**Kick-off: remote-controlled humanoid toy robot**

Our client is a consumer toy brand that has its range made under contract. It wants a humanoid robot that a child of five or more drives across the floor with a remote. It should glide, turn and look as if it walks, play sounds, light its eyes, and react to a hand held before its chest. Volume is 200,000 a year.

**Size.** 260 mm tall, give or take 5 mm, to match the range. For the window box: at most 200 mm wide with the arms hanging and 100 mm deep with the feet together. Mass at most 450 g.

**Movement.** At least 0.15 m/s on tables, hard floors and firm play mats. It must start on a 5° ramp; allow a drag of a tenth of its weight. While the legs move, the body may nod by no more than 3°.

**Play.** Head, arms, hands and thumbs take poses and keep them, also with a 20 g accessory held at arm's length.

**Given interfaces.** The range's infrared remote (940 nm, 38 kHz) and its USB charging lead (5 V, 3.5 x 1.35 mm barrel plug). Power is one 3.7 V lithium cell; plan on 1.8 W in play, for one hour per charge.

**Safety.** EN 71-1 and EN IEC 62115. It survives five drops from 850 mm, and nobody reaches the cell without a tool. Indoor use, 5 to 35 °C.

**Cost.** USD 8.50 ex works for the robot alone, without remote, lead and box.

**The maker.** A general toy contractor: metal stamping and die casting, electronics assembly, plastics moulding with its own tool room, painting and pad printing, ultrasonic welding, sewing, and hand assembly lines. Its suppliers cover motors, batteries, turned and headed metal parts, springs, rubber, magnets and packaging.

Please come back with a layout and the numbers behind it.

**Design reasoning**

## What the floor and the child ask of it

I take 380 g as the working mass, so the weight is 0.38 x 9.81 = 3.7 N. The worst drive case is one foot moving everything up the ramp: 3.7 x (sin 5° + 0.1) = 0.69 N.

An arm held straight out with the accessory loads the shoulder with 0.196 N x 88 mm plus about 11 N mm for the arm itself, or 28 N mm. The elbow sees about 15 N mm.

A sideways push of 3.7 x 45 / 200 = 0.8 N at the shoulder tips a free-standing robot, and fore or aft less is enough. Greater forces arise in drops, or when a child holds the feet.

## Legs that move without having to balance

| Choice | Options | Result |
|---|---|---|
| Locomotion | Six leg servos | At an assumed USD 1.20 each they take 7.20 of the 8.50, and the toy must balance |
| | Stiff legs on a wheeled base | Cheap, but nothing walks |
| | **Hinged legs, a driven axle in each foot** | Two motors glide, turn and shuffle |
| Keeping the sole flat | One hip hinge | At 15° the sole tilts and one end of its 47.5 mm wheelbase lifts by 12 mm |
| | **Thigh plus parallel link** | Foot and body stay parallel |
| Reduction | Three stages, 22.5:1 | 5.4 N mm lasting, too weak |
| | **Four stages, 67.5:1** | 14.6 N mm lasting |
| Posed joints | Bare plastic friction | A little creep takes the grip |
| | **Squeezed rubber** | A 2 mm cord squeezed by 0.4 mm keeps 0.3 mm after 0.1 mm of creep |

Driven arms fall to the same cost sum as the leg servos, so head and arms are posed by hand.

## The parallelogram and its play

Hip and knee are 50 mm apart. A leg link runs 10 mm behind the thigh's pivots, and both swing ±15°. A rocker in the pelvis carries a ball in each thigh and sends one leg back as the other goes forward. Without it both legs could swing the same way, and the body would drift 50 x sin 15° = 13 mm onto its stops.

The short 10 mm spacing magnifies play. The clearances are 0.10 mm at the hip, about 0.13 at the knee, and 0.10 and 0.06 in the link's eyes. Together they give 0.39 / 10, or 2.2° of free nod. This is why the leg pivots run closer than the 0.2 mm allowed in the arms, and why the pelvis has steel axles of 5 and 4 mm.

The spacing also magnifies force. The rocker keeps both thighs from giving way together, so a push at the shoulder, 61.5 + 50 = 111.5 mm above the knee, puts 111.5 / 10 = 11 times as much into the links. Even 0.8 N, more than it takes to tip the toy fore or aft, makes 9 N, which is harmless, since I expect the first yield only at a push of 20 N or more.

## A drive that fits in a shoe

Each foot has two 23 mm tyres, 34.4 mm apart, and a free roller 47.5 mm ahead of their axle, so a foot stands by itself. A brushed 130 motor, 25 mm long, lies across the foot beside four layers of module 0.5 gears.

| Per foot | Needed | Given |
|---|---|---|
| Lasting torque | 0.69 N x 11.5 mm = 7.9 N mm | 0.33 N mm x 67.5 x 0.9⁴ = 14.6 N mm |
| Peak torque | | 1.1 N mm x 67.5 x 0.9⁴ = 49 N mm |
| Speed | 0.15 m/s | 9,900 / 67.5 = 147 rpm, or 0.18 m/s |

At the peak, the last tooth carries 49 / 7.5 = 6.5 N. With a 2.2 mm face and a form factor of 0.3 that is 6.5 / (2.2 x 0.5 x 0.3), about 20 MPa, which acetal bears: it yields near 60 MPa, and the lasting torque makes only 6. The 2 mm axle sees 16 x 49 / (π x 2³) = 31 MPa in torsion.

The robot's weight lifts the axle in its bushes, toward the last pinion. That mesh is therefore laid out at 10.1 mm, not 10.0.

There are no encoders. Moves are timed, and gear friction holds the idle foot.

## Arms, hands and head

The shoulder swings without end on a flanged peg caught in the torso's seam, so it has no stop to force; to pass the ear overhead, the arm must be spread by 8°. The arm spreads from -4° to 90° on stubs in the shoulder pad, against a rubber block. O-rings brake shoulder swing, elbow, wrist, thumb and neck. I estimate 70 N mm of hold at the shoulder and 40 at the elbow; both need testing.

## Pieces and processes

At 200,000 a year moulds pay for themselves, so every plastic piece is moulded. The shells part at the body's seams and pull straight, with walls of 1.5 mm, or 1.8 in torso and legs. Arm pegs, roller pins and link pins lie trapped in those seams, which saves fasteners.

| Pieces | Material | Process and what it asks |
|---|---|---|
| Head, torso, limb and pelvis shells, shoulder pads, palms, soles, wheels, cell strap, buttons, trim | ABS | Injection moulded; draft, screw wells in line with the pull. Side slides for pelvis block and ear caps |
| Chest plate | ABS | Moulded, sprayed silver |
| Gear cases and covers, eye mask, sensor bezel | Black ABS | Moulded; the black stops stray light at eyes and sensors |
| Visor, eye diffuser | PC, smoked and opal | Moulded |
| Gears, bushes, rollers, neck, shoulder pegs, links, rocker, thumbs | Acetal | Moulded; it slides dry. Side slides for neck and pegs |
| Tyres | TPE | Moulded, stretched on |
| Drive axles | C10C steel, nickel plated | Cold headed; collar upset in the blow |
| Hip and link axles | 23MnB4 steel, zinc plated | Cold headed; the hip axle's clip grooves are then turned |
| Three boards | FR4 | Machine placed |

Bought in: motors, cell, speaker, charging socket, infrared parts, switches, motor capacitors, wire plugs, dowel pins, E-clips, 11 O-rings, two friction pads and 52 tapping screws.

## Power, sensing and wires

The cell holds 3.7 V x 0.75 Ah = 2.8 Wh. To last the hour at 80% of its capacity with a tenth in reserve, it needs 1.1 x 1.8 / (3.7 x 0.8) = 0.67 Ah, which 0.5 Ah would miss by a quarter. The price is a cell 9 mm thick and a charge of about three hours. The driver limits each motor to 0.6 A, so the toy draws at most 1.6 A from a cell good for 2 A, behind a 1.75 A fuse.

Two infrared emitters flank the receiver in the chest, each in its own black tube, so the emitters' light reaches the receiver only by reflection.

Motor leads cross the hip 6.2 mm from its axis, so a 15° swing moves them by only 1.6 mm. Clips hold them in thigh and shin. Four wires reach the head through the hollow neck. Cell, charging lead, head and sensors have plugs that differ in pitch or number of ways; the two motor plugs are alike and differ by wire colour.

## Building and opening it

Drives are closed first, then laid in the outer shins with roller and link. Thighs join shins to pelvis. Arms and head are built apart. The main and sensor boards go into the torso front, then legs, arms and head drop into its seam, the wires are plugged in, and the back closes with six screws. Taking off the back reaches cell, plugs and main board.

## Check against the brief

| Target | Verdict |
|---|---|
| 260 ± 5 mm tall | Met: 258.5 mm at full stride, 260.2 with legs straight |
| 200 mm wide, 100 mm deep | Met: about 172 and 87 mm |
| 450 g | To be weighed; estimated at 380 g |
| 0.15 m/s | Met by calculation, 0.18; mats to be tested |
| 5° ramp | Torque met; grip and balance to be tested |
| 3° nod | To be tested: the leg pivots allow 0.39 / (10 x cos 15°), or 2.3°, at full swing, and the pelvis's fit in the torso and moulding scatter add to it. The whole sum must be worked out before release; the wider link spacing called for below will lower it |
| Poses with 20 g | To be tested |
| Remote and charging lead | Met: 38 kHz infrared receiver, matching socket; the remote's range is to be tested |
| One hour at 1.8 W | Met by calculation: 3.7 x 0.75 / 1.8 = 1.54 h with a new cell, and 1.2 h with one aged to 80% of its capacity; to be tested |
| Gliding, turning, walking look, sounds, eyes, hand sensing; 5 to 35 °C | To be tested; the charger works from 0 to 45 °C |
| Cell behind a tool | Met: six screws, then a screwed strap |
| EN 71-1, EN IEC 62115, drops | Missed until legs and pelvis are strengthened as below; then to be tested |
| USD 8.50 | Not costed; two brushed motors, hand-posed joints and no encoders serve it, but pieces, bought parts and assembly time must be priced before release |

Two weak spots stay open. The feet clear the floor by only 1.5 mm, so rug edges will stop it, and tyres that sink as far into a play mat would ground it; if the mat test shows that, larger tyres and rollers must lift the whole foot, since the gear cases hang only about 0.4 mm higher than its rims. Timed moves drift, and the client has yet to be asked how much drift it allows.

One more I can't accept. If a child holds the feet and pushes the shoulder, the link spacing works against us: I expect an inside corner of the outer thigh to yield first, at an estimated 20 to 26 N, with the leg link and pelvis block next. Cracked plastic can cut, so before release the link must run more than 10 mm behind the thigh's pivots, and that corner, the link and the pelvis block must be thickened. How much has to be worked out from a five-year-old's push and then tested, and it will make the legs and pelvis deeper. The model doesn't have these changes yet: it still has the link 10 mm behind the thigh's pivots, and the corner, link and pelvis block not yet thickened.

design.py (build123d, millimetres) builds the pieces and their assembly, and ends with product, the parts list, where each made piece names the folder of its shop programs. Its other words: bodies: what moves as one, the first standing still; joins: how the copies of a body hold; joints: a tree, each at 0 in the pose drawn; stops: copies that meet at the end of a range; loops: pins that close a linkage; couples: gears, screws, belts and cables; followers: pushed along until they touch; rolls: how it runs on the floor; cables: drawn only; order: each copy with the way it comes from, and how far; show: about six seconds of the product at work; along: threaded on before the wire is fixed; yearly: how many are made in a year; spec: the ratings, loads, sizes and flows of such a product; drives: what moves each axis; tools: tool points with their payload. Part 1 of 4:

FILE: design.py
"""Smart Bot: a 260 mm remote-controlled toy robot that glides and shuffles on wheels hidden in its feet."""

import math
from functools import cache, partial

from build123d import *


# ---------------------------------------------------------------- Named sizes
WALL, BIG_WALL = 1.5, 1.8  # the torso and the legs have the thicker
DRAFT = 1.0
PAST = 2.5  # a half body runs on this far past its parting, and is trimmed there
SCREW_D, PILOT_D, CLEAR_D = 2.2, 1.8, 2.4
BOSS_D, WELL_D, TUBE_D = 4.6, 4.6, 6.9
SPIGOT, SEAT = 1.0, 2.4  # a boss enters its well's tube by SPIGOT; the screw's head bears SEAT off the parting
LIP, RIM = 0.8, 0.9  # the inner edge of one shell stands so far into a rebate in the other, which keeps so thick a rim
DOWEL_D, DOWEL_LENGTH = 3.8, 2  # a hollow dowel ties two shells where they have no screw
KNEE_SCREW_D, KNEE_PILOT_D, KNEE_CLEAR_D, KNEE_WELL_D = 2.9, 2.45, 3.2, 5.9
BOARD_T = 1.2
WIRE_D, WIRE_BEND = 0.8, 3  # stranded, and its bends
PLAY, LEG_PLAY, PIN_PLAY = 0.2, 0.1, 0.06  # of a pivot in a moulded bore; the least that still runs free, on the legs' axles and on a ground pin, since these keep the body upright

# Squeezed rubber holds each joint that is set by hand. O-rings by bore and cord
NECK_RING, SHOULDER_RING, ELBOW_RING, WRIST_RING, THUMB_RING = (11.5, 1.5), (9, 2), (6, 2), (8, 1.5), (3, 1)
SQUEEZED = 0.8  # what is left of a cord's or pad's thickness

# Head: height, half width, depth ahead of and behind the seam, fullness of the cheek
HEAD_ROWS = [(208, 12, 22.5, 9, 0.62), (214, 16, 25.2, 15, 0.68), (222, 19.2, 26.5, 19.8, 0.77), (232, 20.1, 26.3, 22.3, 0.82), (243, 20, 24.7, 21.8, 0.83),
             (250.6, 17.6, 20.2, 17.5, 0.8), (256.2, 12, 12.2, 11, 0.8), (257.6, 4, 4, 3.5, 0.8)]
JAW = {True: [(-4, 215.8), (19.2, 213.4), (20.7, 211.9), (32, 211.5)], False: [(-4, 215.8), (32, 215)]}  # lower rim, front and back: (depth, height)
HEAD_FLOOR = (216.5, 218.2)
HEAD_SCREWS = [(x, y) for side in (-1, 1) for x, y in ((side * 12.4, 247.3), (side * 12.7, 223.7))]
HEAD_LIPS = [(12, 25, HEAD_FLOOR[1] + 2.3, 226), (3.6, 25, 239, 260)]  # the spans (x0, x1, y0, y1) in which the seam has its lip
EAR_X, EAR_Z, EAR_D, EAR_NOTCHES = 20.1, 231.5, 20.4, 8
EAR_STEM, EAR_GROOVE, EAR_FLANGE = 6.6, 2.5, 9.6  # square stem, its length, and the flange behind it
VISOR = [(0, 239.8, 0.6), (7.3, 243.1, 0.6), (14.3, 243.1, 0.9), (13.2, 229.6, 1.5), (7, 226.1, 14), (0, 225, 14)]
VISOR_SUNK, VISOR_BACK = 0.4, 2.9
BROW = [(0, 239.3), (7.6, 243), (6, 246.2)]
JEWEL = [(0, 241.2), (5.2, 243.6), (4.5, 245.1)]
JEWEL_PEG, JEWEL_PEG_D = (0, 243.5), 1.8
CHEEK = [(5.6, 210), (7.6, 221.6), (19, 228.3), (19, 210)]
CHEEK_STEP = [(25.7, 229), (15.1, 221), (10, 209)]  # the sunk cheek ends behind in a blunt step that faces forward: (depth, height)
CREST = [(6.3, -20.3), (6.9, -18.6), (7.7, -16), (8.5, -12), (8.9, -7.5), (8.9, -3.6), (8.9, 3), (8.6, 6.5), (8.1, 9.5), (7.4, 12.5), (6.4, 15.5)]  # half width, fore and aft
CREST_RISE, CREST_PEG_D = 1.5, 5
EYE_AT, EYE_PITCH, EYE_DOT_D = (5.3, 234.5), (2.8, 3.5), 1.4
EYE_DOTS = [(side * EYE_AT[0] + i * EYE_PITCH[0], EYE_AT[1] + j * EYE_PITCH[1]) for side in (-1, 1) for i in (-1, 0, 1) for j in (-1, 0, 1) if i or j]
EYE_WALL, DIFFUSER_T = 1.1, 1.2
EYE_MASK, EYE_MASK_Z, EYE_STRAP = (10.8, 228.2, 240.8), 18.6, 1.2  # half width, bottom, top; its face; the strap under its screws
EYE_BOARD, EYE_BOARD_Z = (8.7, 219, 250), 11.4  # half width, bottom, top; its back
EYE_SCREWS = [(0, 221.8), (0, 247.2)]
SPEAKER_AT, SPEAKER_Z, SPEAKER_D, SPEAKER_H = (0, 235), 14.5, 23, 4.5
GRILLE_PITCH, GRILLE_D = 3.6, 2.1
NECK_D, NECK_BORE, NECK_FLANGE, NECK_TOP, NECK_TURN = 11.6, 8.4, 17, 220.1, 45
NECK_FOOT, NECK_SEAT, NECK_EAR, NECK_LUG = (208.9, 210.7), 213.5, (8.2, 4.4), 11.3  # heights of its ears and its seat; reach and half depth of the ears; reach of the stop lug

# Torso: height, lean, half width, depth ahead of and behind the seam
TORSO_ROWS = [(149, 0.02, 25.7, 21.7, 17), (154.5, 0, 25.9, 21.9, 17.2), (156.5, 0, 23.8, 20.4, 15.5), (161, 0, 28.6, 25, 18.5), (172, 0, 34.2, 29, 21.5), (186, 0, 35.7, 29, 22),
              (196, 0, 32.6, 28.3, 22), (205, 0, 29.8, 23, 20), (211, 0, 27.9, 15.5, 15), (213.3, -0.06, 22, 9, 10)]
TORSO_CREASES = (1, 2, 5)
TORSO_SCREWS = [(side * x, y) for side in (-1, 1) for x, y in ((17.5, 207), (27.5, 180), (18.5, 157))]
TORSO_LIPS = [(20, 40, 159, 191), (9.8, 18.6, 209, 216)]
COLLAR = (19.9, 24.6, 209.5, 215.2)
CODPIECE = [(9.5, 130.8), (14.8, 146), (15.8, 151.6), (10, 155.4)]
CODPIECE_Z = (19.4, 23.4, 25.8)
BUCKLE_PLATES = [[(4.6, 133.6), (6.6, 135.8), (7.2, 142.4)], [(7.3, 143), (10, 146.8), (8, 150), (5.4, 150), (3.8, 148.2)], [(3.2, 148.9), (4.6, 150.8), (3.2, 152.8)]]
ARCH = [(3.6, 155), (4.6, 160), (10.4, 164.5), (10.6, 169.6), (7.8, 174.4), (3.8, 177.6)]
BELT_LUG, BELT_LUG_Z = [(4.4, 153.6), (5.6, 159), (11, 159), (13.8, 153.6)], (19.6, 22.4, 23.1)
FLANK, FLANK_RISE = [(12.4, 161.6), (14.2, 165.9), (26.2, 173.8), (40, 174.2), (40, 160.6), (21, 159.8)], 0.6  # a raised band under each side of the chest
CHEST_PLATE = [(0, 179), (4.5, 178.4), (8.8, 175), (13.6, 166.4), (27.4, 175.6), (27.6, 187.5), (22.6, 204.5), (21.6, 209.6), (17, 209.4), (12.8, 206)]
CHEST_PANELS = [[(12.8, 175.8), (20.5, 180.4), (26.8, 187.4), (22, 204), (11.4, 197), (15.9, 187.8)]]
CHEST_RIMS = [[(13.8, 166.8), (27.2, 175.8), (27.3, 186), (24.8, 184), (24.6, 177.4), (13.4, 170)]]
PLATE_T, PANEL_RISE = 1.3, 0.8
PLATE_SCREWS, PLATE_BOSS_Z = [(-19.5, 191.5), (19.5, 191.5)], 20.5
PORT_Z, PORT_PITCH, PORT_D, PORT_TOP = 186.8, 9.8, (6.2, 7.2, 6.2), 30.2
PORTS = [(k * PORT_PITCH, PORT_Z) for k in (-1, 0, 1)]
MODE_AT, MODE_BUTTON, MODE_TOP = (0, 196.7), [(3.2, -3.2), (3.9, 3.4)], 29.2
POWER_AT, POWER_BUTTON, POWER_TOP = (0, 168.2), [(2.5, -4), (4.9, 0), (2.5, 4)], 28.8
BUTTON_WING = (6.6, 22.2, 23.4)  # reach, underside and top of a button's wings
BUTTON_TRAVEL, BUTTON_FREE = 0.25, 0.3  # the switch's stroke, and the free play that keeps it from being held down
SWITCH_W, SWITCH_BODY, SWITCH_H = 6, 3.5, 5
SENSOR_BOARD, SENSOR_Z = (13.2, 162, 202), 16.8  # half width, bottom, top; its back
SENSOR_SCREWS = [(9.8, 198.5), (-9.8, 177)]
BEZEL_SHOULDER = 26.4
LEAD_PITCH, LEAD_D, LEAD_HOLE = 2.54, 0.5, 0.9
RECEIVER_PITCH = 1.9
MAIN_BOARD, MAIN_Z = (21, 165, 203), 9.2  # half width, bottom, top; its bare side
MAIN_SCREWS = [(-17.5, 168.5), (17.5, 199.5)]
SMALL_PLUG, LARGE_PLUG = (1.25, 4, 5.2), (2, 5.5, 7)  # keyed wire-to-board plugs: pitch, height of the socket and of the plug in it
PLUGS = {"cell": (LARGE_PLUG, 3, (17, 183.5), True), "charge": (LARGE_PLUG, 2, (17, 192.5), True), "left motor": (SMALL_PLUG, 2, (-10, 168.6), False),
         "right motor": (SMALL_PLUG, 2, (10, 168.6), False), "head": (SMALL_PLUG, 4, (0, 199.4), False),
         "sensors": (SMALL_PLUG, 7, (-16.6, 184), True)}  # size, ways, place seen from behind, and whether the row is upright. Only the motors' plugs are alike
SENSOR_PADS = [(9.8, 163.6 + 1.8 * k) for k in range(7)]
EYE_PADS = [(-5.6, 222.6), (5.6, 222.6)]
CELL_SIZE, CELL_AT, CELL_Z = (37, 25, 9), (0, 178.5), 14.6
SOCKET_AT, SOCKET_W, SOCKET_BACK, SOCKET_SHOULDER, SOCKET_FACE = (0, 197.3), 6.4, 7.8, 17.4, 21
RETAINER_SCREWS, RETAINER_Z, RETAINER_T = [(0, 161.8), (-6.6, SOCKET_AT[1]), (6.6, SOCKET_AT[1])], 4.8, 2  # a screw stands on each side of the socket

# Pelvis, in plan: (half width, fore and aft)
PELVIS_PLAN = [(10, -18.8), (16.4, -14.4), (16.4, 9.2), (14, 11)]
PELVIS_FLOOR, PELVIS_FLANGE, PELVIS_LEDGE = 133, (151.1, 153.1), (18.6, -13.5, 9)  # the flange: its heights; its half width, front and back
PELVIS_CAP_ROWS = [(122.3, [(7, -12.5), (11.3, -9), (11.3, 0.5), (9, 3.5)]), (127.6, [(9, -17.6), (16, -11.5), (16, 2.8), (12, 9)]), (PELVIS_FLOOR, PELVIS_PLAN)]
HIP_AXLE_D, HIP_AXLE_HALF, HIP_BOSS_D, HIP_PAD_X = 5, 29.2, 8, 13.2  # the axle, the bosses on it, and the inside of the pads that carry it
CLIP_X, CLIP_GROOVE, CLIP_D, CLIP_T = 25.2, 4, 9, 0.7  # E-clip DIN 6799 4
LINK_PIN_D, LINK_AXLE_HALF, LINK_PIN_LENGTH = 4, 32, 16
COLLAR_RISE, COLLAR_SPAN = 0.7, (15.6, 16.8)  # each axle is pressed into the pelvis up to a collar
LINK_OFFSET, LINK_HALF, LINK_EYE, LINK_BOW = 10, 3, 8.4, 1  # the link bows forward, clear of the thigh's rear wall
HIP_WIRE, PLUG_WAY = (6.2, 187), (3.6, 5.6)  # radius and angle at which the wires cross the hip, and an opening that passes their plug
ROCKER_DROP, ROCKER_ARM, ROCKER_BALL = 9, 17.8, 5.2
ROCKER_POST, ROCKER_POST_TIP, CAP_SEAT = 6, 125.6, 124.3

# Legs
LEG_X, HIP_Y, HIP_Z, THIGH_LENGTH, HIP_SWING = 28, -5.5, 138, 50, 15
STRIDE = 12
KNEE = (HIP_Y, HIP_Z - THIGH_LENGTH * math.cos(math.radians(STRIDE)))
KNEE_D, LUG_HALF, FORK_FRONT = 18, 9.6, -14.5
KNEE_PIN_D, KNEE_NEST = 7.5, 2  # the pin at its tip, and how far it enters the inner cheek
KNEE_BORE, KNEE_BOSS_Z = {True: 7.93, False: 7.75}, 5  # the pin tapers from the outer half of the shin to the inner, and bears close to the cheeks
CHEEK_RIBS, CHEEK_TIES, FLOOR_BEAM = (-7, -3.2, 0, 3.2, 6.6), (7.2, 11), 3

# Thigh, from the hip: height, lean, front, back, inner half width, bevel
THIGH_ROWS = [(-50.3, 0.02, -16.1, 11, 17, 2.8), (-47.5, 0, -17.8, 12, 18, 4.2), (-39, 0, -18.6, 13, 18, 4.6), (-29.5, 0, -18, 13.7, 18, 4.4), (-25.5, 0, -17.5, 14, 15.5, 4.4),
              (-15.3, 0, -15.7, 14.5, 15.2, 4.2), (-11.6, 0, -14.8, 14.5, 11, 4.2), (0, 0, -11.8, 17, 11, 4.6), (7.5, 0, -7, 16.8, 11, 4.2), (10.2, -0.02, -3.5, 3.5, 10.5, 2)]
THIGH_CREASES = (1, 3, 4, 5, 6)
THIGH_SIDE, THIGH_TAPER, THIGH_WIDEST = 9.2, 0.13, 14.3  # outer half width at the hip, its growth downward, its limit
THIGH_SCREW, PANEL_PEG, PANEL_PEG_D = (-1, -18), (-1, -31), 2.45
THIGH_LIPS, THIGH_CLIP = [(-25, 4, -36, 12), (8, 25, -26.5, -9)], (-10, -27)
PANEL = [(-2, 6.4, 3), (-6.6, 1.5, 6), (-10.4, -15.5, 1), (-11.8, -17, 1), (-13.4, -30, 7), (-7.5, -37.8, 6), (3, -37.8, 6), (9.4, -32, 7), (9.8, -4, 12), (5.5, 5.5, 4)]
PANEL_T, PANEL_SEAT = 2.4, 8.6
PANEL_SLOTS = [((3.5, -16.5 - 4.7 * k), (-4.5, -20.3 - 4.7 * k)) for k in range(3)]

# Shin and foot: height at the front and at the back, lean, front, back, half width, flat of the front, its bow, nose, bevel, tail, corner size
SHIN_ROWS = [(1.5, 1.5, 0.015, -44, 38, 23.8, 0.6, 1.8, 14.5, 0.02, 6, 9),
             (8, 6, 0, -47.4, 38.6, 24.8, 0.62, 1.8, 14, 0.02, 6, 9),
             (17, 12, 0, -48, 38.3, 24.6, 0.63, 1.8, 13.5, 0.02, 6, 9),
             (24, 17, 0, -44.4, 38, 24.2, 0.56, 1.8, 14.5, 0.03, 6.5, 9),
             (30.5, 21, 0, -33, 37, 23.2, 0.56, 1.5, 13, 0.08, 7.5, 9),
             (35.5, 24, 0, -18.5, 34, 20, 0.58, 0.8, 7, 0.12, 9, 2),
             (46, 38, 0, -21, 36, 20.8, 0.58, 0.8, 7, 0.12, 11, 2),
             (57, 53, 0, -21, 31, 19.6, 0.6, 0.8, 7, 0.09, 11, 2),
             (68, 67, 0, -19.6, 18.5, 16.5, 0.72, 0.8, 5.5, 0.03, 7, 2),
             (81, 81, 0, -23.2, 12, 17, 0.76, 0.8, 5, 0.02, 5, 2),
             (84.5, 84.5, -0.02, -21.7, 11.5, 15.5, 0.76, 0.8, 4.5, 0.02, 4.5, 2)]
SHIN_CREASES = (2, 5, 9)
FOOT_SPLAY = 0.04  # the outer half of a foot is so much fuller than the mean, and the inner so much slimmer
LUG_TOP = 96
KNEE_LUG = [(-16.4, 78, 2), (-19.3, 87, 13), (-17, LUG_TOP, 3), (10.4, LUG_TOP, 0.8), (10.4, 78, 2)]
KNEE_BLOCK, KNEE_BLOCK_HALF = [(4.8, 78.5), (13.4, 78.5), (13.4, 94.4), (4.8, 94.4)], 14.3
TONGUE, TONGUE_HALF = [(-13, 42.6), (-23.4, 41.6), (-29.5, 31), (-13, 27)], 9
ANKLE, ANKLE_D, ANKLE_TOP = (9, 30.5), 21.5, {True: 24.4, False: 22.8}
SHIN_SCREWS = [(-14.3, 48.7), (-40.6, 15.2), (33, 12)]
SHIN_SCREW_PLAY, SHIN_DOWEL_PLAY = 0.4, 0.25  # the link's pin and the lips locate the halves, so the inner has this room round the bosses, screws and dowel
SOLE_Z, SOLE_T, SOLE_OPENING = 3.65, 1.4, (-38, 27, 19.7)
SOLE_CLIPS, SOLE_KEY = [(-30, -25), (3, 7)], (-14, -12.7)  # ribs over the sole, and one that stands in a notch in its edge
SHIN_LIPS, SHIN_DOWEL, SHIN_CLIP = [(-52, -30, 5, 29), (-30, -10, 44, 79), (14, 45, 17, 73)], (2, 70), (KNEE[0] - 6.2, 74)
TOE_CAP, TOE_RISE = [(-55, 2.8, 0), (-6, 2.8, 0.5), (-12, 12, 6), (-20, 17, 8), (-28, 19.5, 4), (-31.5, 24, 4), (-32.5, 34, 0), (-55, 34, 0)], 0.4

# Foot drive
MODULE, GEAR_SHIFT, BACKLASH = 0.5, 0.3, 0.09
MOTOR_TEETH, PINION_TEETH, WHEEL_TEETH = 12, 10, 30
GEAR_RATIO = WHEEL_TEETH / MOTOR_TEETH * (WHEEL_TEETH / PINION_TEETH) ** 3  # 67.5 to 1
MOTOR_RPM = 9900  # under load, behind the driver and its fuse: 147 rpm at the wheels, 0.18 m/s
MOTOR_TORQUE, GEAR_EFFICIENCY = (0.00033, 0.0011), 0.9 ** 4  # N m lasting, at the 0.25 A that its resettable fuse holds, and at the driver's limit of 0.6 A; four meshes
GEAR_FACE, GEAR_STEP, FIRST_PLANE = 2.2, 2.4, 11.7
GATE_AT, GATE_WELL_D, GATE_SUNK = (3.8, 0), 3, 0.6  # the well in a cluster gear's face in which its gate tears off
TYRE_D, TYRE_W, RIM_D, TRACK = 23, 4, 19, 14.2
AXLE, AXLE_D, AXLE_HALF, WHEEL_FACE = (17.2, TYRE_D / 2), 2, 18.3, 19.2  # each wheel bottoms on its end of the axle
AXLE_LIFT = 0.1  # the last mesh is laid out so much wider, since the robot's weight lifts the axle in its bushes
AXLE_SEAT, AXLE_COLLAR = 2.3, (3, 0.9)  # the gear passes over the wheel's knurl, and is pressed on a thicker seat, against a collar of this diameter and length
MOTOR_AT, MOTOR_FACE = (-9.5, 14.3), 7.5
MOTOR_D, MOTOR_FLATS, MOTOR_LENGTH, MOTOR_SHAFT = 20.1, 15.1, 25, 9  # size 130
PINION_Z, PINION_FACE, PINION_TOP = FIRST_PLANE - 0.4, GEAR_FACE + 0.8, MOTOR_FACE + MOTOR_SHAFT + 0.9  # it bottoms on the end of the shaft
TRAIN_ANGLES = (77, -2)  # from the motor to the first pin, and on to the second
PIN_LENGTH, PIN_STARTS = 12, (4.2, 2.5, 0.3)
CASE_FLOOR, CASE_SEAM, CASE_WALL, GEAR_ROOM = 4, 9, 1.2, 8.3
COVER_TOP, COVER_LOW = 15.4, 13.2
BUSH_D, BUSH_BORE, BUSH_LENGTH, BUSH_BOSS_D = 3.75, 3.9, 2.4, 6.2
CASE_SCREWS, CASE_MOUNTS, MOUNT_HALF = [(-20.7, 24.5), (12, 32.4), (4.4, 9.2)], [(-13.3, 36.5), (22.7, 26.4)], 4
ROLLER_D, ROLLER_W, ROLLER_RIBS, ROLLER_PIN = 16, 9, 18, 20
ROLLER = (-30.3, ROLLER_D / 2)

# Shoulder. The pad's profile (up, outward), and fore and aft: place, lean, scale up, scale outward
SHOULDER_X, SHOULDER_Z, SHOULDER_TILT = 31.5, 199.5, 17.5
PAD_PROFILE = [(15.8, 0), (15.1, 12.5), (9.6, 21.6), (-3.6, 23.2), (-10.6, 17), (-14.7, 6), (-15.2, 0)]
PAD_ROWS = [(-13.8, 0.13, 0.74, 0.86), (-9, 0.07, 0.98, 0.97), (-3, 0, 1.01, 1.01)]
PAD_PANEL = [(-3, 8.8), (17.6, 5.6), (18.8, -2.6), (13.2, -7), (-3, -9.4)]  # (outward, up)
PAD_GAP, PAD_SLOT = 0.5, 6.3
PEG_LENGTH, PEG_PLATE, PEG_FLANGE = 7.4, (2.4, 4.1), (8.9, 1.9)  # the flange by diameter and thickness
PEG = [(5.8, -PEG_LENGTH), (5.85, -5.3), (7.55, -2.6), (7.62, 1)]  # diameters along it
FRICTION_PAD = (9, 5, 2)  # the rubber that brakes the spread
PEG_SCREWS = [(-8.8, 6.3), (8.8, 6.3)]
SPREAD_RANGE, ELBOW_RANGE, THUMB_RANGE = (-4, 90), (0, 90), (0, 45)  # the swing goes all round, so that it has no stop to be forced
SPREAD_OUT, UPPER_ARM_LENGTH, FOREARM_LENGTH = 13.5, 34, 34
ARM_HEAD_D, ARM_HEAD_HALF, STUB_D, STUB_END = 18, 5.6, 6.4, 8.5
ELBOW_D, KNUCKLE_HALF, CHEEK_TOP = 13.2, 4.6, 11.3
ELBOW_PIN_D, ELBOW_GROOVE = 6.1, 1.3  # the pin at its middle, and half the width of the groove for its O-ring
RING_SEAT, RING_ROOM = 0.07, SHOULDER_RING[1] * SQUEEZED  # where the shoulder's O-ring lies on the torso, and its squeezed height
PAD_FLOOR = SPREAD_OUT - ARM_HEAD_D / 2 - FRICTION_PAD[2] * SQUEEZED

# Upper arm from its pivot and forearm from the elbow: height, lean, front, back, half width, bevel
UPPER_ARM_ROWS = [(-27.1, 0.02, -9.5, 8.5, 9.6, 2), (-25.1, 0, -11.5, 10.4, 10.8, 2.4), (-19, 0, -8.8, 10.4, 10.6, 2.4), (-16.8, 0, -5.9, 5.9, 6.4, 2), (-4, -0.03, -5, 5, 5.4, 2)]
FOREARM_ROWS = [(-FOREARM_LENGTH, 0.02, -8.6, 8.8, 8.2, 2.5), (-26, 0, -10.6, 11.2, 10.2, 3), (-15.1, 0, -12.5, 12.5, 11.9, 3.5), (-6, -0.02, -3.4, 12, 10.6, 2.4)]
FOREARM_CREASES = (2,)
UPPER_ARM_LIPS, UPPER_ARM_DOWEL = [(-14, 14, -24.8, -6.8)], (0.5, -21.7)
FOREARM_LIPS = [(-14, -4, -31.8, -15.6), (4, 14, -31.8, -17), (8, 14, -13, -8.4)]
FOREARM_SCREW = (-2, -26.3)
FOREARM_GUARD = [(-3.6, -11), (6.5, -8.6), (7.6, -19), (4.4, -31), (-2.6, -31), (-5.2, -21)]

# Hand from the wrist: (height, depth from the palm's side, and the way in which the edge rounds off)
HAND_PROFILE = [(0, 0, 0.3, 0), (-0.6, 17.5, 0.4, 0.5), (-12, 25.6, 0.2, 1), (-23, 24, -0.3, 0.9), (-31.2, 17.6, -0.6, 0.6), (-32.4, 0, -0.5, 0)]
HAND_ROWS = [(-11.8, 0.03, 2), (-9, 0.02, 0), (-3, 0, -0.3)]
HAND_IN, HAND_INSIDE = 8.5, 9.6
PALM = [(3.5, -1.8), (0.5, -5.3), (11.5, -14.5), (12.6, -23.2), (5.5, -25), (3.3, -29.2), (6, -32.2)]  # (depth, height)
PALM_T, PALM_SCREW, PALM_SEAT = 1.3, (2, -18.6), 14.6
FINGER_GAPS = (-5, 0, 5)
HAND_SLITS = [((x, -8.6), (x, -15)) for x in (-4.6, 0, 4.6)]
HAND_PLATE, HAND_RISE = [(-2, -1.5, 0), (16, -2, 1), (21.5, -11, 1.5), (9, -12.5, 0), (-2, -12.8, 0)], 0.45  # raised on each side of the hand, like the knuckle: (depth, height)
KNUCKLE_AT, KNUCKLE_D = (16.3, -22.6), 6
WRIST_D, WRIST_FLANGE, WRIST_BORE = 8.1, 12.6, 4.4
WRIST_GAP, WRIST_GROOVE, WRIST_TOP = 0.08, 1.78, 3.3  # under the forearm; heights of the flange
THUMB_PIVOT, THUMB_X, THUMB_HALF, THUMB_STUB, THUMB_TAIL = (7.7, -7.5), -4.8, 2.8, 3, (6.5, 1.6)
THUMB_FORK, THUMB_SLOT_TOP = THUMB_HALF + 0.25, -3.9
THUMB_HUB = THUMB_FORK - THUMB_RING[1] * SQUEEZED  # an O-ring lies on each side of it
THUMB = [(2.6, 1.6), (-1.5, 2.8), (-4.6, -0.6), (-8.6, -4.8), (-6.2, -11), (-2.2, -16), (0.2, -15), (-0.9, -10.6), (-2.2, -7), (0.4, -3.2), (2.6, -1.6)]  # (depth, height) from its pivot

POSE = {-1: (-4, 2, 32, 15), 1: (20, 0, 57, 0)}
SIDES = {-1: "right", 1: "left"}


# ---------------------------------------------------------------- Drawing aids
# Every moulding is drawn with its parting face on XY and leaves its mould along Z.


def curve_through(frame):
    """The smooth curve that a frame of points pulls into shape."""
    degree = min(3, len(frame) - 1)
    spans = len(frame) - degree
    return Edge.make_bspline(frame, [0] * degree + list(range(spans + 1)) + [spans] * degree, degree)


def eased(frame, t):
    """The point at t (0 to 1) on that curve."""
    degree = min(3, len(frame) - 1)
    spans = len(frame) - degree
    knots = [0] * degree + list(range(spans + 1)) + [spans] * degree
    k = min(int(t * spans), spans - 1)
    points = list(frame[k:k + degree + 1])
    for r in range(1, degree + 1):
        for j in range(degree, r - 1, -1):
            share = (t * spans - knots[j + k]) / (knots[j + k + degree + 1 - r] - knots[j + k])
            points[j] = points[j - 1] * (1 - share) + points[j] * share
    return points[degree]


def sunk(point, normals, depth):
    """The point that lies depth behind each of the facets that meet there."""
    mean = sum(normals, Vector()).normalized()
    a, b, c = (sum((n * n.dot(e) for n in normals), e * 0.08) for e in (Vector(1, 0, 0), Vector(0, 1, 0), Vector(0, 0, 1)))
    goal = sum(normals, mean * 0.08) * -depth
    return point + Vector(goal.dot(b.cross(c)), a.dot(goal.cross(c)), a.dot(b.cross(goal))) / a.dot(b.cross(c))


def hull(rings, wall=0.0, creases=(), blends=None):
    """Half of a sculpted body, lofted along Y through rings of points that run from rim to rim, and carried on past the parting.
    wall: how far inside the skin (outside, if negative); creases: rings with a sharp edge; blends: each ring's corner size, if it has facets."""
    net = [[Vector(p) for p in ring] for ring in rings]
    last, width = len(net) - 1, len(net[0])
    if wall:
        facet = {(i, j): (net[i + 1][j + 1] - net[i][j]).cross(net[i + 1][j] - net[i][j + 1]).normalized() for i in range(last) for j in range(width - 1)}
        ends = {i: (net[i][width // 2] - net[i][0]).cross(net[i][-1] - net[i][0]).normalized() * way for i, way in ((0, -1), (last, 1))}
        moved = [[sunk(p, [facet[k] for k in ((i - 1, j - 1), (i - 1, j), (i, j - 1), (i, j)) if k in facet] + [ends[i]] * 2 if i in ends else
                       [facet[k] for k in ((i - 1, j - 1), (i - 1, j), (i, j - 1), (i, j)) if k in facet], wall) for j, p in enumerate(ring)] for i, ring in enumerate(net)]
        for i, normal in ends.items():
            moved[i] = [p - normal * ((p - net[i][0]).dot(normal) + wall) for p in moved[i]]
        net = moved
    frames, past = [], PAST + wall / 2
    for i, ring in enumerate(net):
        frame = ring[1:-1]
        if blends:
            size = max(blends[i] - wall / 3, 0.4)
            frame = [b + (q - b) * min(size / max((q - b).length, 0.01), 0.33) for a, b, c in zip(ring, ring[1:], ring[2:]) for q in (a, b, c)]
        rim = lambda p, q, z: p + (q - p) * ((z - p.Z) / (q.Z - p.Z))
        frames.append([rim(ring[0], ring[1], -past), rim(ring[0], ring[1], 0), *frame, rim(ring[-1], ring[-2], 0), rim(ring[-1], ring[-2], -past)])
    wire = lambda frame: Wire([curve_through(frame), Edge.make_line(frame[-1], frame[0])])
    faces, marks = [Face(wire(frames[0])), Face(wire(frames[-1]))], [0, *creases, last]
    for a, b in zip(marks, marks[1:]):
        steps = 1 if b - a == 1 else 2 * (b - a) + 2
        faces += Shell.make_loft([wire([eased(column, k / steps) for column in zip(*frames[a:b + 1])]) for k in range(steps + 1)]).faces()
    return Solid(Shell(faces)).fix()


def ring(y, points, lean=0.0):
    """A ring at height y through (x, z) points; lean tilts it for draft."""
    return [(x, y + lean * z, z) for x, z in points]


def twin(half):
    """The points of a symmetric outline, from those of its right half."""
    return [*((-p[0], *p[1:]) for p in half if p[0]), *half[::-1]]


def outline(corners, z=0.0, inset=0.0, r=0.0):
    """A closed outline at height z, set in by inset. A corner is (x, y), rounded by r, or (x, y, its own radius)."""
    points = [Vector(c[0], c[1], z) for c in corners]
    hand = math.copysign(1, sum(a.X * b.Y - b.X * a.Y for a, b in zip(points, points[1:] + points[:1])))
    turns = []
    for corner, a, b, c in zip(corners, points[-1:] + points[:-1], points, points[1:] + points[:1]):
        u, v = (b - a).normalized(), (c - b).normalized()
        b += Vector(0, 0, hand).cross(u + v) * (inset / (1 + u.dot(v)))
        radius = corner[2] if len(corner) > 2 else r
        radius = radius and max(radius - inset * math.copysign(1, u.cross(v).Z * hand), 0.15)
        reach = radius * math.tan(math.radians(u.get_angle(v)) / 2)
        turns.append((b - u * reach, u, b + v * reach))
    edges = []
    for (start, way, end), following in zip(turns, turns[1:] + turns[:1]):
        edges += [Edge.make_tangent_arc(start, way, end)] if (end - start).length > 1e-6 else []
        edges.append(Edge.make_line(end, following[0]))
    return Wire(edges)


def stack(corners, *levels, r=0.0):
    """An outline carried through levels (z, inset)."""
    return Solid.make_loft([outline(corners, z, inset, r) for z, inset in levels], ruled=True)


def prism(corners, z0, z1, draft=DRAFT, r=0.0, inset=0.0):
    """An outline at z0, drawn to z1 and narrowing by draft degrees."""
    return stack(corners, (z0, inset), (z1, inset + abs(z1 - z0) * math.tan(math.radians(draft))), r=r)


def across(corners, x0, x1, r=0.0, inset=0.0):
    """An outline of (z, y) corners, drawn along X."""
    return Rot(0, -90, 0) * prism(corners, -x1, -x0, 0, r, inset)


def rect(x0, x1, y0, y1):
    return [(x0, y0), (x1, y0), (x1, y1), (x0, y1)]


def box(x0, x1, y0, y1, z0, z1):
    return Solid.make_box(x1 - x0, y1 - y0, z1 - z0, Plane((x0, y0, z0)))


def turned(profile, at=(0, 0)):
    """A round body about an upright axis at (x, y), from (diameter, z) steps."""
    points = [(0, 0, profile[0][1]), *((d / 2, 0, z) for d, z in profile if d), (0, 0, profile[-1][1])]
    return Pos(*at) * Solid.revolve(Face(Wire.make_polygon(points)), 360, Axis((0, 0, 0), (0, 0, 1)))


def post(at, d, z0, z1, draft=0.6):
    """A boss or core pin, d across at its tip z0 and growing by its draft toward z1."""
    return turned([(d, z0), (d + 2 * abs(z1 - z0) * math.tan(math.radians(draft)), z1)], at)


def rib(x0, x1, y0, y1, z0, z1):
    """A rib whose edge stands at z0 and which thickens toward its root z1."""
    return prism(rect(x0, x1, y0, y1), z0, z1, -0.6)


def cross(at, size, z0, z1, thick=1.0):
    """Two crossed ribs in place of a solid post."""
    arm = [(size / 2, -thick / 2), (size / 2, thick / 2), (thick / 2, thick / 2)]
    return prism(shifted([(x * c - y * s, x * s + y * c) for c, s in ((1, 0), (0, 1), (-1, 0), (0, -1)) for x, y in arm], at), z0, z1, -0.5)


def slot(a, b, width):
    """The corners of a round-ended slot from a to b."""
    way = (Vector(*b) - Vector(*a)).normalized() * (width / 2)
    side = Vector(-way.Y, way.X)
    return [(p.X, p.Y, width * 0.48) for p in (Vector(*a) - way - side, Vector(*b) + way - side, Vector(*b) + way + side, Vector(*a) - way + side)]


def polar(radius, angle, about=(0, 0)):
    return about[0] + radius * math.cos(math.radians(angle)), about[1] + radius * math.sin(math.radians(angle))


def arc_slot(about, radius, a0, a1, width, z0, z1):
    """The track of a pin, width across, that swings from a0 to a1."""
    arc = lambda r: Edge.make_three_point_arc(*((*polar(r, a, about), z0) for a in (a0, (a0 + a1) / 2, a1)))
    end = lambda a, way: Edge.make_three_point_arc(*((*polar(width / 2, a + way * t, polar(radius, a, about)), z0) for t in (0, 90, 180)))
    return Solid.extrude(Face(Wire([arc(radius + width / 2), end(a1, 1), arc(radius - width / 2), end(a0, -1)])), (0, 0, z1 - z0))


def height(body, x, y):
    """How high a body stands over the point (x, y)."""
    return max((p.Z for p, _ in body.find_intersection_points(Axis((x, y, 0), (0, 0, 1)))), default=0)


def below(z=0.0):
    return box(-300, 300, -300, 300, z - 100, z)


def handed(part, side):
    """The part itself (1) or its mirror image about the parting (-1)."""
    return part if side > 0 else part.mirror(Plane.XY)


def along_x(profile, y=0.0, z=0.0):
    """A round body about an axis along X, from (diameter, x) steps."""
    return Pos(0, y, z) * Rot(0, 90, 0) * Rot(0, 0, 20) * turned(profile)


def along_y(profile):
    return Rot(-90, 0, 0) * Rot(0, 0, 70) * turned(profile)


def mirrored(corners):
    """The corners of a symmetric outline, from those of its right half."""
    return [*corners, *((-c[0], *c[1:]) for c in corners[::-1] if c[0])]


def both_sides(corners):
    return [corners, [(-c[0], *c[1:]) for c in corners]]


def shifted(corners, by):
    return [(c[0] + by[0], c[1] + by[1], *c[2:]) for c in corners]


def relief(skin, top, corners, rise, bevel):
    """A panel with bevelled edges that stands rise proud of the skin, up to the body top."""
    foot, crown = ([Vertex(e @ 0) for e in outline(corners, 0, inset).edges()] for inset in (0, bevel))
    low, high = [], []
    for a, b, c, d in zip(foot, foot[1:] + foot[:1], crown, crown[1:] + crown[:1]):
        a, b, c, d = map(Vector, (a, b, c, d))
        steps = math.ceil((b - a).length / 7)
        for k in range(steps):
            p, q = a + (b - a) * (k / steps), c + (d - c) * (k / steps)
            z = height(skin, p.X, p.Y)
            low.append((p.X, p.Y, z - 0.25))
            high.append((q.X, q.Y, max(z, height(skin, q.X, q.Y)) + rise + 0.25))
    floor, roof = min(p[2] for p in low) - 2.5, max(p[2] for p in high) + 8
    rings = [[(x, y, floor) for x, y, _ in low], low, high, [(x, y, roof) for x, y, _ in high]]
    return (Solid.make_loft([Wire.make_polygon(r) for r in rings], ruled=True) & top).solid()

# A screwed joint between two shells: a boss with a pilot hole on one, and a tube with a well for the head on the other.


def boss(at, tip=-SPIGOT, root=40):
    return post(at, BOSS_D, tip, root)


def pilot(at, tip, end, d=PILOT_D):
    """The hole for a tapping screw, with a lead-in and its core pin's draft."""
    return turned([(d + 0.5, tip - 0.5), (d + 0.5, tip), (d, tip + 0.3), (d - 0.021 * (end - tip), end)], at)


def under(skin, at, radius=1.2):
    """How far a core pin may reach toward the skin."""
    return min(height(skin, *polar(radius, a, at)) for a in (0, 90, 180, 270)) - 1.2


def pilot_under(skin, at, tip=-SPIGOT):
    """A pilot hole, cored up to just under the skin."""
    return pilot(at, tip, min(under(skin, at), tip + 18))


def tube(at, tip=-0.5):
    return post(at, TUBE_D, tip, 40)


def well(at, tip=0.0):
    return post(at, WELL_D, tip + SEAT, 45)


def well_floor(at, tip=0.0, play=CLEAR_D - SCREW_D):
    """The nest for the boss, and the screw's way through, each wider by play."""
    nest, clear = BOSS_D + play, SCREW_D + play
    return turned([(nest + 0.1, tip - 1), (nest, tip + SPIGOT), (clear, tip + SPIGOT), (clear, tip + SEAT + 0.5)], at)


def hole(at, d, z0=-60, z1=60):
    return turned([(d, z0), (d, z1)], at)


def dowel_post(at, root=40):
    return turned([(DOWEL_D - 0.5, -DOWEL_LENGTH), (DOWEL_D, 0.3 - DOWEL_LENGTH), (DOWEL_D + 0.018 * (root + DOWEL_LENGTH), root)], at)


def dowel_tube(at):
    return post(at, DOWEL_D + 2.2, -0.5, 40, 0.5)


def dowel_bore(skin, at, play=0.1):
    bore, end = DOWEL_D + play, under(skin, at, DOWEL_D / 2)
    return turned([(bore + 0.5, -0.5), (bore + 0.5, 0), (bore, 0.3), (bore - 0.018 * end, end)], at)


def wire_clip(at, root=40):
    """A fork that reaches across the seam, and holds a pair of wires that run along Y."""
    x, y = at
    return rib(x - 2.2, x + 2.2, y - 0.5, y + 0.5, -3.2, root)


def clip_slot(at):
    (x, y), half = at, WIRE_D / 2 + 0.1
    return Rot(90, 0, 0) * prism([(x - half - 0.6, -3.6), (x + half + 0.6, -3.6), (x + half + 0.03, -2), (x + half, 1.2), (x - half, 1.2), (x - half - 0.03, -2)], -y - 2, 2 - y, 0)

# The stepped seam: a lip on one shell, and a rebate in the other.


def rim_strips(skin, outside, inside, spans, z0, z1, grown=0.0):
    """Strips along a shell's rim, from outside to inside behind its skin, within the spans."""
    outer, inner = ((skin(wall) & Face.make_rect(600, 600)).face() for wall in (outside, inside))
    strips = [face for span in spans for face in ((outer - inner) & Face(outline(rect(*span), inset=-grown))).faces()]
    return [Solid.extrude(Pos(0, 0, z0) * face, (0, 0, z1 - z0)) for face in strips]


def lips(skin, wall, spans):
    return rim_strips(skin, RIM + 0.05, wall - 0.02, spans, -LIP, 0.1)


def rebates(skin, wall, spans, grown=0.0):
    return rim_strips(skin, RIM - grown, wall + 0.3 + grown, spans, -1, LIP + 0.15 + grown, 0.2 + grown)


def on_both_sides(spans):
    return [*spans, *((-x1, -x0, y0, y1) for x0, x1, y0, y1 in spans)]


# ---------------------------------------------------------------- The skin

@cache
def head_hull(front, wall=0.0):
    rings = []
    for y, half, ahead, behind, cheek in HEAD_ROWS:
        deep, cheek = (ahead, cheek) if front else (behind, 0.8)
        rings.append(ring(y, twin([(half, 0), (half * 0.975, deep * 0.33), (half * cheek, deep * 0.75), (half * cheek * 0.52, deep * 0.98), (0, deep * 1.02)])))
    return hull(rings, wall)


@cache
def torso_hull(front, wall=0.0):
    rings = []
    for y, lean, half, ahead, behind in TORSO_ROWS:
        deep = ahead if front else behind
        rings.append(ring(y, twin([(half, 0), (half - deep * 0.03, deep * 0.47), (half * 0.8, deep * 0.82), (half * 0.44, deep * 0.99), (0, deep * 1.01)]), lean))
    return hull(rings, wall, TORSO_CREASES, [9] * len(rings))


@cache
def shin_hull(outer, wall=0.0):
    rings = []
    for y_front, y_back, lean, front, back, half, flat, bow, nose, bevel, tail, _ in SHIN_ROWS:
        half *= 1 + (FOOT_SPLAY if outer else -FOOT_SPLAY) * (1 - y_front / 50)
        points = [(front, 0), (front + bow, half * flat), (front + nose, half * (1 - bevel)), ((front + nose + back - tail) / 2, half),
                  (back - tail, half * 0.98), (back - tail * 0.12, half * 0.62), (back, 0)]
        rings.append([(x, y_front + (y_back - y_front) * (x - front) / (back - front) + lean * z, z) for x, z in points])
    return hull(rings, wall, SHIN_CREASES, [row[-1] for row in SHIN_ROWS])


@cache
def thigh_hull(outer, wall=0.0):
    rings = []
    for y, lean, front, back, inward, bevel in THIGH_ROWS:
        half = min(THIGH_SIDE - THIGH_TAPER * y, THIGH_WIDEST) - 50 * abs(lean) if outer else inward
        cut = bevel if outer else max(2, bevel * inward / 19)
        rings.append(ring(y, [(front, 0), (front + half * 0.07, half - cut * 0.8), (front + cut + 1, half), (back - cut * 0.7 - 1, half), (back - half * 0.07, half - cut * 0.7), (back, 0)], lean))
    return hull(rings, wall, THIGH_CREASES, [1.6] * len(rings))


def octagon(front, back, half, cut):
    return [(front, 0), (front + half * 0.06, half - cut), (front + cut + half * 0.06, half), (back - cut - half * 0.06, half), (back - half * 0.06, half - cut), (back, 0)]


@cache
def upper_arm_hull(wall=0.0):
    return hull([ring(y, octagon(front, back, half, cut), lean) for y, lean, front, back, half, cut in UPPER_ARM_ROWS], wall, range(1, len(UPPER_ARM_ROWS) - 1), [1.8] * len(UPPER_ARM_ROWS))


@cache
def forearm_hull(wall=0.0):
    return hull([ring(y, octagon(front, back, half, cut), lean) for y, lean, front, back, half, cut in FOREARM_ROWS], wall, FOREARM_CREASES, [1.8] * len(FOREARM_ROWS))


@cache
def pad_hull(wall=0.0):
    """Lofted fore and aft; its rim lies against the torso."""
    rings = [ring(x, [(-b * tall, a * long) for b, a in PAD_PROFILE], lean) for x, lean, tall, long in PAD_ROWS + [(-x, -lean, t, l) for x, lean, t, l in PAD_ROWS[::-1]]]
    return Rot(0, 0, -90) * hull(rings, wall, (1, len(rings) - 2), [3] * len(rings))


@cache
def hand_hull(wall=0.0):
    """Lofted fore and aft, from the wrist over the knuckles to the finger tips."""
    rings = [ring(x, [(-y + cut * dy, z - cut * dz) for y, z, dy, dz in HAND_PROFILE], lean) for x, lean, cut in HAND_ROWS + [(-x, -lean, cut) for x, lean, cut in HAND_ROWS[::-1]]]
    return Rot(0, 0, -90) * hull(rings, wall, (1, len(rings) - 2), [2.5] * len(rings))


HEAD_SEAM, TORSO_SEAM = (partial(head_hull, True), WALL, on_both_sides(HEAD_LIPS)), (partial(torso_hull, True), BIG_WALL, on_both_sides(TORSO_LIPS))
SHIN_SEAM, THIGH_SEAM = (partial(shin_hull, True), BIG_WALL, SHIN_LIPS), (partial(thigh_hull, False), BIG_WALL, THIGH_LIPS)
UPPER_ARM_SEAM, FOREARM_SEAM = (upper_arm_hull, WALL, UPPER_ARM_LIPS), (forearm_hull, WALL, FOREARM_LIPS)


# ---------------------------------------------------------------- Shin and foot: X aft, Y up from the floor, Z away from the leg's seam

LINK_FOOT = (KNEE[0] + LINK_OFFSET, KNEE[1])

@cache
def shin_body(outer, wall=0.0):
    top = ANKLE_TOP[outer] - wall
    with BuildPart() as body:
        add(shin_hull(outer, wall))
        add(post(KNEE, KNEE_D + 0.8 + 2 * wall, LUG_HALF - wall, 30, 2), mode=Mode.SUBTRACT)  # room for the thigh's cheek
        add([prism(KNEE_LUG, -PAST - wall, LUG_HALF - wall, inset=wall),
             stack(KNEE_BLOCK, (-PAST - wall, wall), (KNEE_BLOCK_HALF - 1 - wall, wall + 0.3), (KNEE_BLOCK_HALF - wall, wall + 1.2), r=1.6),
             stack(TONGUE, (-PAST - wall, wall - 0.2), (TONGUE_HALF - 2.5 - wall / 2, wall + 0.2), (TONGUE_HALF - wall, wall + 2), r=2.5),
             turned([(ANKLE_D + 5 - 2 * wall, 12), (ANKLE_D + 2.4 - 2 * wall, top - 1.6), (ANKLE_D - 2 * wall, top)], ANKLE)])
        if not outer:
            add(turned([(13 + 2 * wall, top - 2.2), (15.5 + 2 * wall, top + 0.5)], ANKLE), mode=Mode.SUBTRACT)  # the inner ankle is a cup
    return body.part


def shin_notches():
    """The openings for the sole, and for the link and the wires."""
    front, back, half = SOLE_OPENING
    sole = Rot(90, 0, 0) * prism([(front - 0.5, -4, 0), (back + 0.5, -4, 0), (back, half, 0.5), (front + 9, half, 3), (front, half - 9, 3)], -4.5, 4, 0)
    (wires, _), (link, _), behind_lug = KNEE, LINK_FOOT, KNEE_LUG[-1][0] + 0.3
    top = [(wires - 8, 93.4), (link + 0.5, 93.4), (link + 3.4, 91), (behind_lug, 91), (behind_lug, 100), (wires - 8, 100)]
    return [sole, prism(top, -4, LINK_HALF + 0.5, r=0.5)]


def shin_wells(outer):
    return [post(KNEE, KNEE_BORE[outer] - 0.02, KNEE_BOSS_Z - 1, 14, 0.5), *([] if outer else map(well, SHIN_SCREWS))]


@cache
def shin_half(outer):
    skin, pin_end, roller_end = shin_hull(outer), LINK_PIN_LENGTH / 2 + 0.2 * (not outer), ROLLER_PIN / 2 + 0.2
    with BuildPart() as room:
        add(shin_body(outer, BIG_WALL))
        add([post(KNEE, KNEE_BORE[outer] + 2.6, KNEE_BOSS_Z, 12), post(LINK_FOOT, LINK_PIN_D + 2.8, LINK_HALF + 0.2, 15), post(ROLLER, 4.2, ROLLER_W / 2 + 0.3, 30, 0.5)], mode=Mode.SUBTRACT)
        add([rib(KNEE[0] + KNEE_BORE[outer] / 2 + 0.5, KNEE_BLOCK[1][0], KNEE[1] - 1.2, KNEE[1] + 1.2, KNEE_BOSS_Z + 0.3, 15),
             rib(KNEE_LUG[-1][0] - 2.2, KNEE_LUG[-1][0] - 1, KNEE[1] - 5, LUG_TOP, LINK_HALF + 0.7, 15)], mode=Mode.SUBTRACT)  # these tie both pins to the knee's rear stop
        add([*(cross(at, 5.4, MOUNT_HALF + 0.05, 30) for at in CASE_MOUNTS), *(boss(at) if outer else tube(at) for at in SHIN_SCREWS),
             *([dowel_post(SHIN_DOWEL), wire_clip(SHIN_CLIP)] if outer else [dowel_tube(SHIN_DOWEL)]),
             *(rib(a, b, SOLE_Z + SOLE_T + 0.2, SOLE_Z + SOLE_T + 1.3, SOLE_OPENING[2] - 0.3, 30) for a, b in SOLE_CLIPS),
             rib(*SOLE_KEY, SOLE_Z - 1, SOLE_Z + SOLE_T + 1.3, SOLE_OPENING[2] + 0.05, 30)], mode=Mode.SUBTRACT)
    with BuildPart() as half:
        add([shin_body(outer), prism(TOE_CAP, -1, 30, 0.6) & shin_hull(outer, -TOE_RISE)])
        add(room.part, mode=Mode.SUBTRACT)
        add([below(), *shin_notches()], mode=Mode.SUBTRACT)
        add([cross(at, 2.85, 1, MOUNT_HALF + 0.5, 0.9) for at in CASE_MOUNTS])  # pegs that carry the gear case
        pin_bore = LINK_PIN_D + (-0.06 if outer else 0.02)  # the link's pin is pressed home in the outer half, and the inner half carries its other end
        cuts = [*shin_wells(outer), turned([(AXLE_D + 0.1, 0), (AXLE_D + 0.1, roller_end), (AXLE_D - 0.3, roller_end), (AXLE_D - 0.5, under(skin, ROLLER))], ROLLER),
                turned([(pin_bore + 0.8, LINK_HALF), (pin_bore, LINK_HALF + 0.5), (pin_bore, pin_end)], LINK_FOOT)]
        if outer:
            add([*(boss(at, root=0) for at in SHIN_SCREWS), dowel_post(SHIN_DOWEL, 0), wire_clip(SHIN_CLIP, 0), *lips(*SHIN_SEAM)])
            top = ANKLE_TOP[outer]
            cuts += [clip_slot(SHIN_CLIP), *(pilot_under(skin, at) for at in SHIN_SCREWS), pilot_under(skin, SHIN_DOWEL, -DOWEL_LENGTH)]
            cuts += [turned([(14, top - 0.5), (15.4, top + 0.1)], ANKLE) - turned([(8.6, top - 0.6), (7.2, top + 0.2)], ANKLE)]  # the disc's ring
        else:
            cuts += [*(well_floor(at, play=SHIN_SCREW_PLAY) for at in SHIN_SCREWS), dowel_bore(skin, SHIN_DOWEL, SHIN_DOWEL_PLAY), *rebates(*SHIN_SEAM)]
        add(cuts, mode=Mode.SUBTRACT)
    return half.part


def make_left_outer_shin():
    return shin_half(True)


def make_left_inner_shin():
    return handed(shin_half(False), -1)


def make_right_outer_shin():
    return handed(shin_half(True), -1)


def make_right_inner_shin():
    return shin_half(False)


def make_sole():
    """X aft, Y across, Z up: a plate trapped over the rim of the foot's opening, and keyed to each half of the foot by a notch."""
    front, back, half = SOLE_OPENING
    wheel = AXLE[0] - 10.2
    plan = [(front - 3, -11), (front + 9, -half - 0.9), (wheel, -half - 0.9), (wheel, -TRACK + 0.7), (back + 1.4, -TRACK + 0.7), (back + 1.4, TRACK - 0.7),
            (AXLE[0] + 7.6, TRACK - 0.7), (AXLE[0] + 7.6, -1), (wheel, -1), (wheel, half + 0.9), (front + 9, half + 0.9), (front - 3, 11)]
    with BuildPart() as sole:
        add(prism([(x, -y) for x, y in plan], 0, SOLE_T, r=0.6))
        add(prism(rect(ROLLER[0] - ROLLER_D / 2 - 0.4, ROLLER[0] + ROLLER_D / 2 + 0.4, -ROLLER_W / 2 - 0.7, ROLLER_W / 2 + 0.7), 2, -1, r=0.8), mode=Mode.SUBTRACT)
        add([prism(rect(SOLE_KEY[0] - 0.1, SOLE_KEY[1] + 0.1, side * (half - 0.05), side * (half + 3)), -1, 2, -DRAFT) for side in SIDES], mode=Mode.SUBTRACT)
    return sole.part


# ---------------------------------------------------------------- Foot drive, in the shin's frame

def mesh_distance(small):
    return MODULE * (small + WHEEL_TEETH) / 2


def gear_pins():
    first = polar(mesh_distance(MOTOR_TEETH), TRAIN_ANGLES[0], MOTOR_AT)
    second = polar(mesh_distance(PINION_TEETH), TRAIN_ANGLES[1], first)
    mesh, span = mesh_distance(PINION_TEETH), math.dist(second, AXLE)
    way = math.atan2(AXLE[1] - second[1], AXLE[0] - second[0]) + math.acos((mesh ** 2 + span ** 2 - (mesh + AXLE_LIFT) ** 2) / (2 * mesh * span))
    return [first, second, polar(mesh, math.degrees(way), second)]

GEAR_PINS = gear_pins()
GEAR_PLANES = [FIRST_PLANE - k * GEAR_STEP for k in range(4)]
HUB_END = COVER_LOW - BUSH_LENGTH - 0.3  # of the axle gear
AXLE_STEPS = [(AXLE_D - 0.6, -AXLE_HALF), (AXLE_D, 0.3 - AXLE_HALF), (AXLE_D, GEAR_PLANES[3] - AXLE_COLLAR[1] - 0.2), (AXLE_COLLAR[0], GEAR_PLANES[3] - AXLE_COLLAR[1]), (AXLE_COLLAR[0], GEAR_PLANES[3]),
              (AXLE_SEAT, GEAR_PLANES[3]), (AXLE_SEAT, HUB_END - 0.5), (AXLE_D, HUB_END - 0.1), (AXLE_D, AXLE_HALF - 0.3), (AXLE_D - 0.6, AXLE_HALF)]


def gear_phases():
    """How far the motor's pinion, the three clusters and the axle gear stand turned, so that their teeth mesh."""
    centres, phases = [MOTOR_AT, *GEAR_PINS, AXLE], [0.0]
    for a, b, teeth in zip(centres, centres[1:], (MOTOR_TEETH, PINION_TEETH, PINION_TEETH, PINION_TEETH)):
        way = math.degrees(math.atan2(b[1] - a[1], b[0] - a[0]))
        phases.append(way + 180 + 180 / WHEEL_TEETH + (way - phases[-1]) * teeth / WHEEL_TEETH)
    return phases


def teeth_outline(teeth, shift):
    """Involute teeth of 20 degrees, one of them along X."""
    pitch, pressure = MODULE * teeth / 2, math.radians(20)
    base, tip, root = pitch * math.cos(pressure), pitch + MODULE * (1 + shift), pitch - MODULE * (1.25 - shift)
    involute = lambda a: math.tan(a) - a
    thick = MODULE * (math.pi / 2 + 2 * shift * math.tan(pressure)) - BACKLASH / 2
    half = lambda r: math.degrees(thick / pitch / 2 + involute(pressure) - involute(math.acos(min(base / r, 1))))
    start, edges = max(base, root), []
    for k in range(teeth):
        middle = 360 * k / teeth
        for way in (-1, 1):
            edges.append(Edge.make_three_point_arc(*(polar(r, middle + way * half(r)) for r in (start, (start + tip) / 2, tip))))
            edges += [Edge.make_line(polar(root, middle + way * half(root)), polar(start, middle + way * half(start)))] if start > root else []
        edges.append(Edge.make_three_point_arc(*(polar(tip, middle + way * half(tip)) for way in (-1, 0, 1))))
        edges.append(Edge.make_three_point_arc(*(polar(root, middle + a) for a in (half(root), 180 / teeth, 360 / teeth - half(root)))))
    return Face(Wire(edges))


def make_motor_pinion():
    """Pressed on the knurl of the motor's shaft, until its blind bore bottoms."""
    with BuildPart() as pinion:
        extrude(teeth_outline(MOTOR_TEETH, GEAR_SHIFT), PINION_FACE, dir=(0, 0, 1))
        add(post((0, 0), 3.9, PINION_TOP - PINION_Z, 0, 1))
        add(turned([(AXLE_D + 0.4, 0), (AXLE_D - 0.05, 0.3), (AXLE_D - 0.05, MOTOR_FACE + MOTOR_SHAFT - PINION_Z)]), mode=Mode.SUBTRACT)  # a light press, so that it doesn't split
    return pinion.part


def make_cluster_gear():
    """Its gate lies sunk, so that the stub passes under the cover and under the teeth of the wheel that overlaps it."""
    with BuildPart() as gear:
        extrude(teeth_outline(WHEEL_TEETH, -GEAR_SHIFT), GEAR_FACE, dir=(0, 0, 1))
        extrude(teeth_outline(PINION_TEETH, GEAR_SHIFT), GEAR_STEP + 0.1, dir=(0, 0, -1))
        add(hole((0, 0), AXLE_D + 0.15), mode=Mode.SUBTRACT)
        add(turned([(GATE_WELL_D - GATE_SUNK, GEAR_FACE - GATE_SUNK), (GATE_WELL_D, GEAR_FACE)], GATE_AT), mode=Mode.SUBTRACT)
    return gear.part


def make_axle_gear():
    with BuildPart() as gear:
        extrude(teeth_outline(WHEEL_TEETH, -GEAR_SHIFT), GEAR_FACE, dir=(0, 0, 1))
        add(post((0, 0), 4, HUB_END - GEAR_PLANES[3], 0, 0.5))
        add(turned([(AXLE_SEAT + 0.3, 0), (AXLE_SEAT - 0.06, 0.3), (AXLE_SEAT - 0.06, 10)]), mode=Mode.SUBTRACT)
    return gear.part


def make_axle():
    """Knurled under the gear and both wheels."""
    with BuildPart() as axle:
        add(turned(AXLE_STEPS))
    return axle.part


def make_axle_bush():
    """The axle runs in it, and the wheel against its flange."""
    flange = TRACK - COVER_LOW - 0.15
    with BuildPart() as bush:
        add(turned([(BUSH_D - 0.4, -BUSH_LENGTH), (BUSH_D, 0.3 - BUSH_LENGTH), (BUSH_D, 0), (BUSH_BOSS_D - 0.6, 0), (BUSH_BOSS_D - 0.7, flange)]))
        add(hole((0, 0), AXLE_D + 0.15), mode=Mode.SUBTRACT)
    return bush.part


def make_wheel():
    wide = WHEEL_FACE - TRACK
    with BuildPart() as wheel:
        add(turned([(RIM_D + 1.6, 0), (RIM_D + 1.6, wide - TYRE_W), (RIM_D + 0.06, wide - TYRE_W), (RIM_D - 0.03, wide - 0.3), (RIM_D - 0.6, wide)]))
        add(post((0, 0), RIM_D - 2.8, 1.4, wide + 1, 1) - post((0, 0), 4.8, wide + 2, 1, 1), mode=Mode.SUBTRACT)
        add(turned([(AXLE_D + 0.4, 0), (AXLE_D - 0.03, 0.3), (AXLE_D - 0.03, AXLE_HALF - TRACK)]), mode=Mode.SUBTRACT)
    return wheel.part


def make_tyre():
    """Stretched on its wheel."""
    with BuildPart() as tyre:
        Cylinder(TYRE_D / 2, TYRE_W, align=(Align.CENTER, Align.CENTER, Align.MIN))
        fillet(tyre.edges().filter_by(GeomType.CIRCLE), 0.6)
        Cylinder(RIM_D / 2 - 0.3, 3 * TYRE_W, mode=Mode.SUBTRACT)
    return tyre.part


def make_roller():
    half = ROLLER_W / 2
    with BuildPart() as roller:
        add(turned([(ROLLER_D - 0.1, -half), (ROLLER_D, 0), (ROLLER_D - 0.1, half)]))
        grooves = [Rot(0, 0, 360 * (k + 0.5) / ROLLER_RIBS) * turned([(1.3, -half - 1), (1.1, 0), (1.3, half + 1)], (ROLLER_D / 2, 0)) for k in range(ROLLER_RIBS)]
        pockets = [post((0, 0), ROLLER_D - 4, way * 0.7, way * (half + 1), 1) - post((0, 0), 4.6, way * (half + 2), 0, 1) for way in (-1, 1)]
        add([*grooves, *pockets, hole((0, 0), AXLE_D + 0.15)], mode=Mode.SUBTRACT)
    return roller.part

MOTOR_BAY = rect(MOTOR_AT[0] - MOTOR_D / 2, MOTOR_AT[0] + MOTOR_D / 2, MOTOR_AT[1] - MOTOR_FLATS / 2, MOTOR_AT[1] + MOTOR_FLATS / 2)
MOTOR_END = MOTOR_FACE - MOTOR_LENGTH
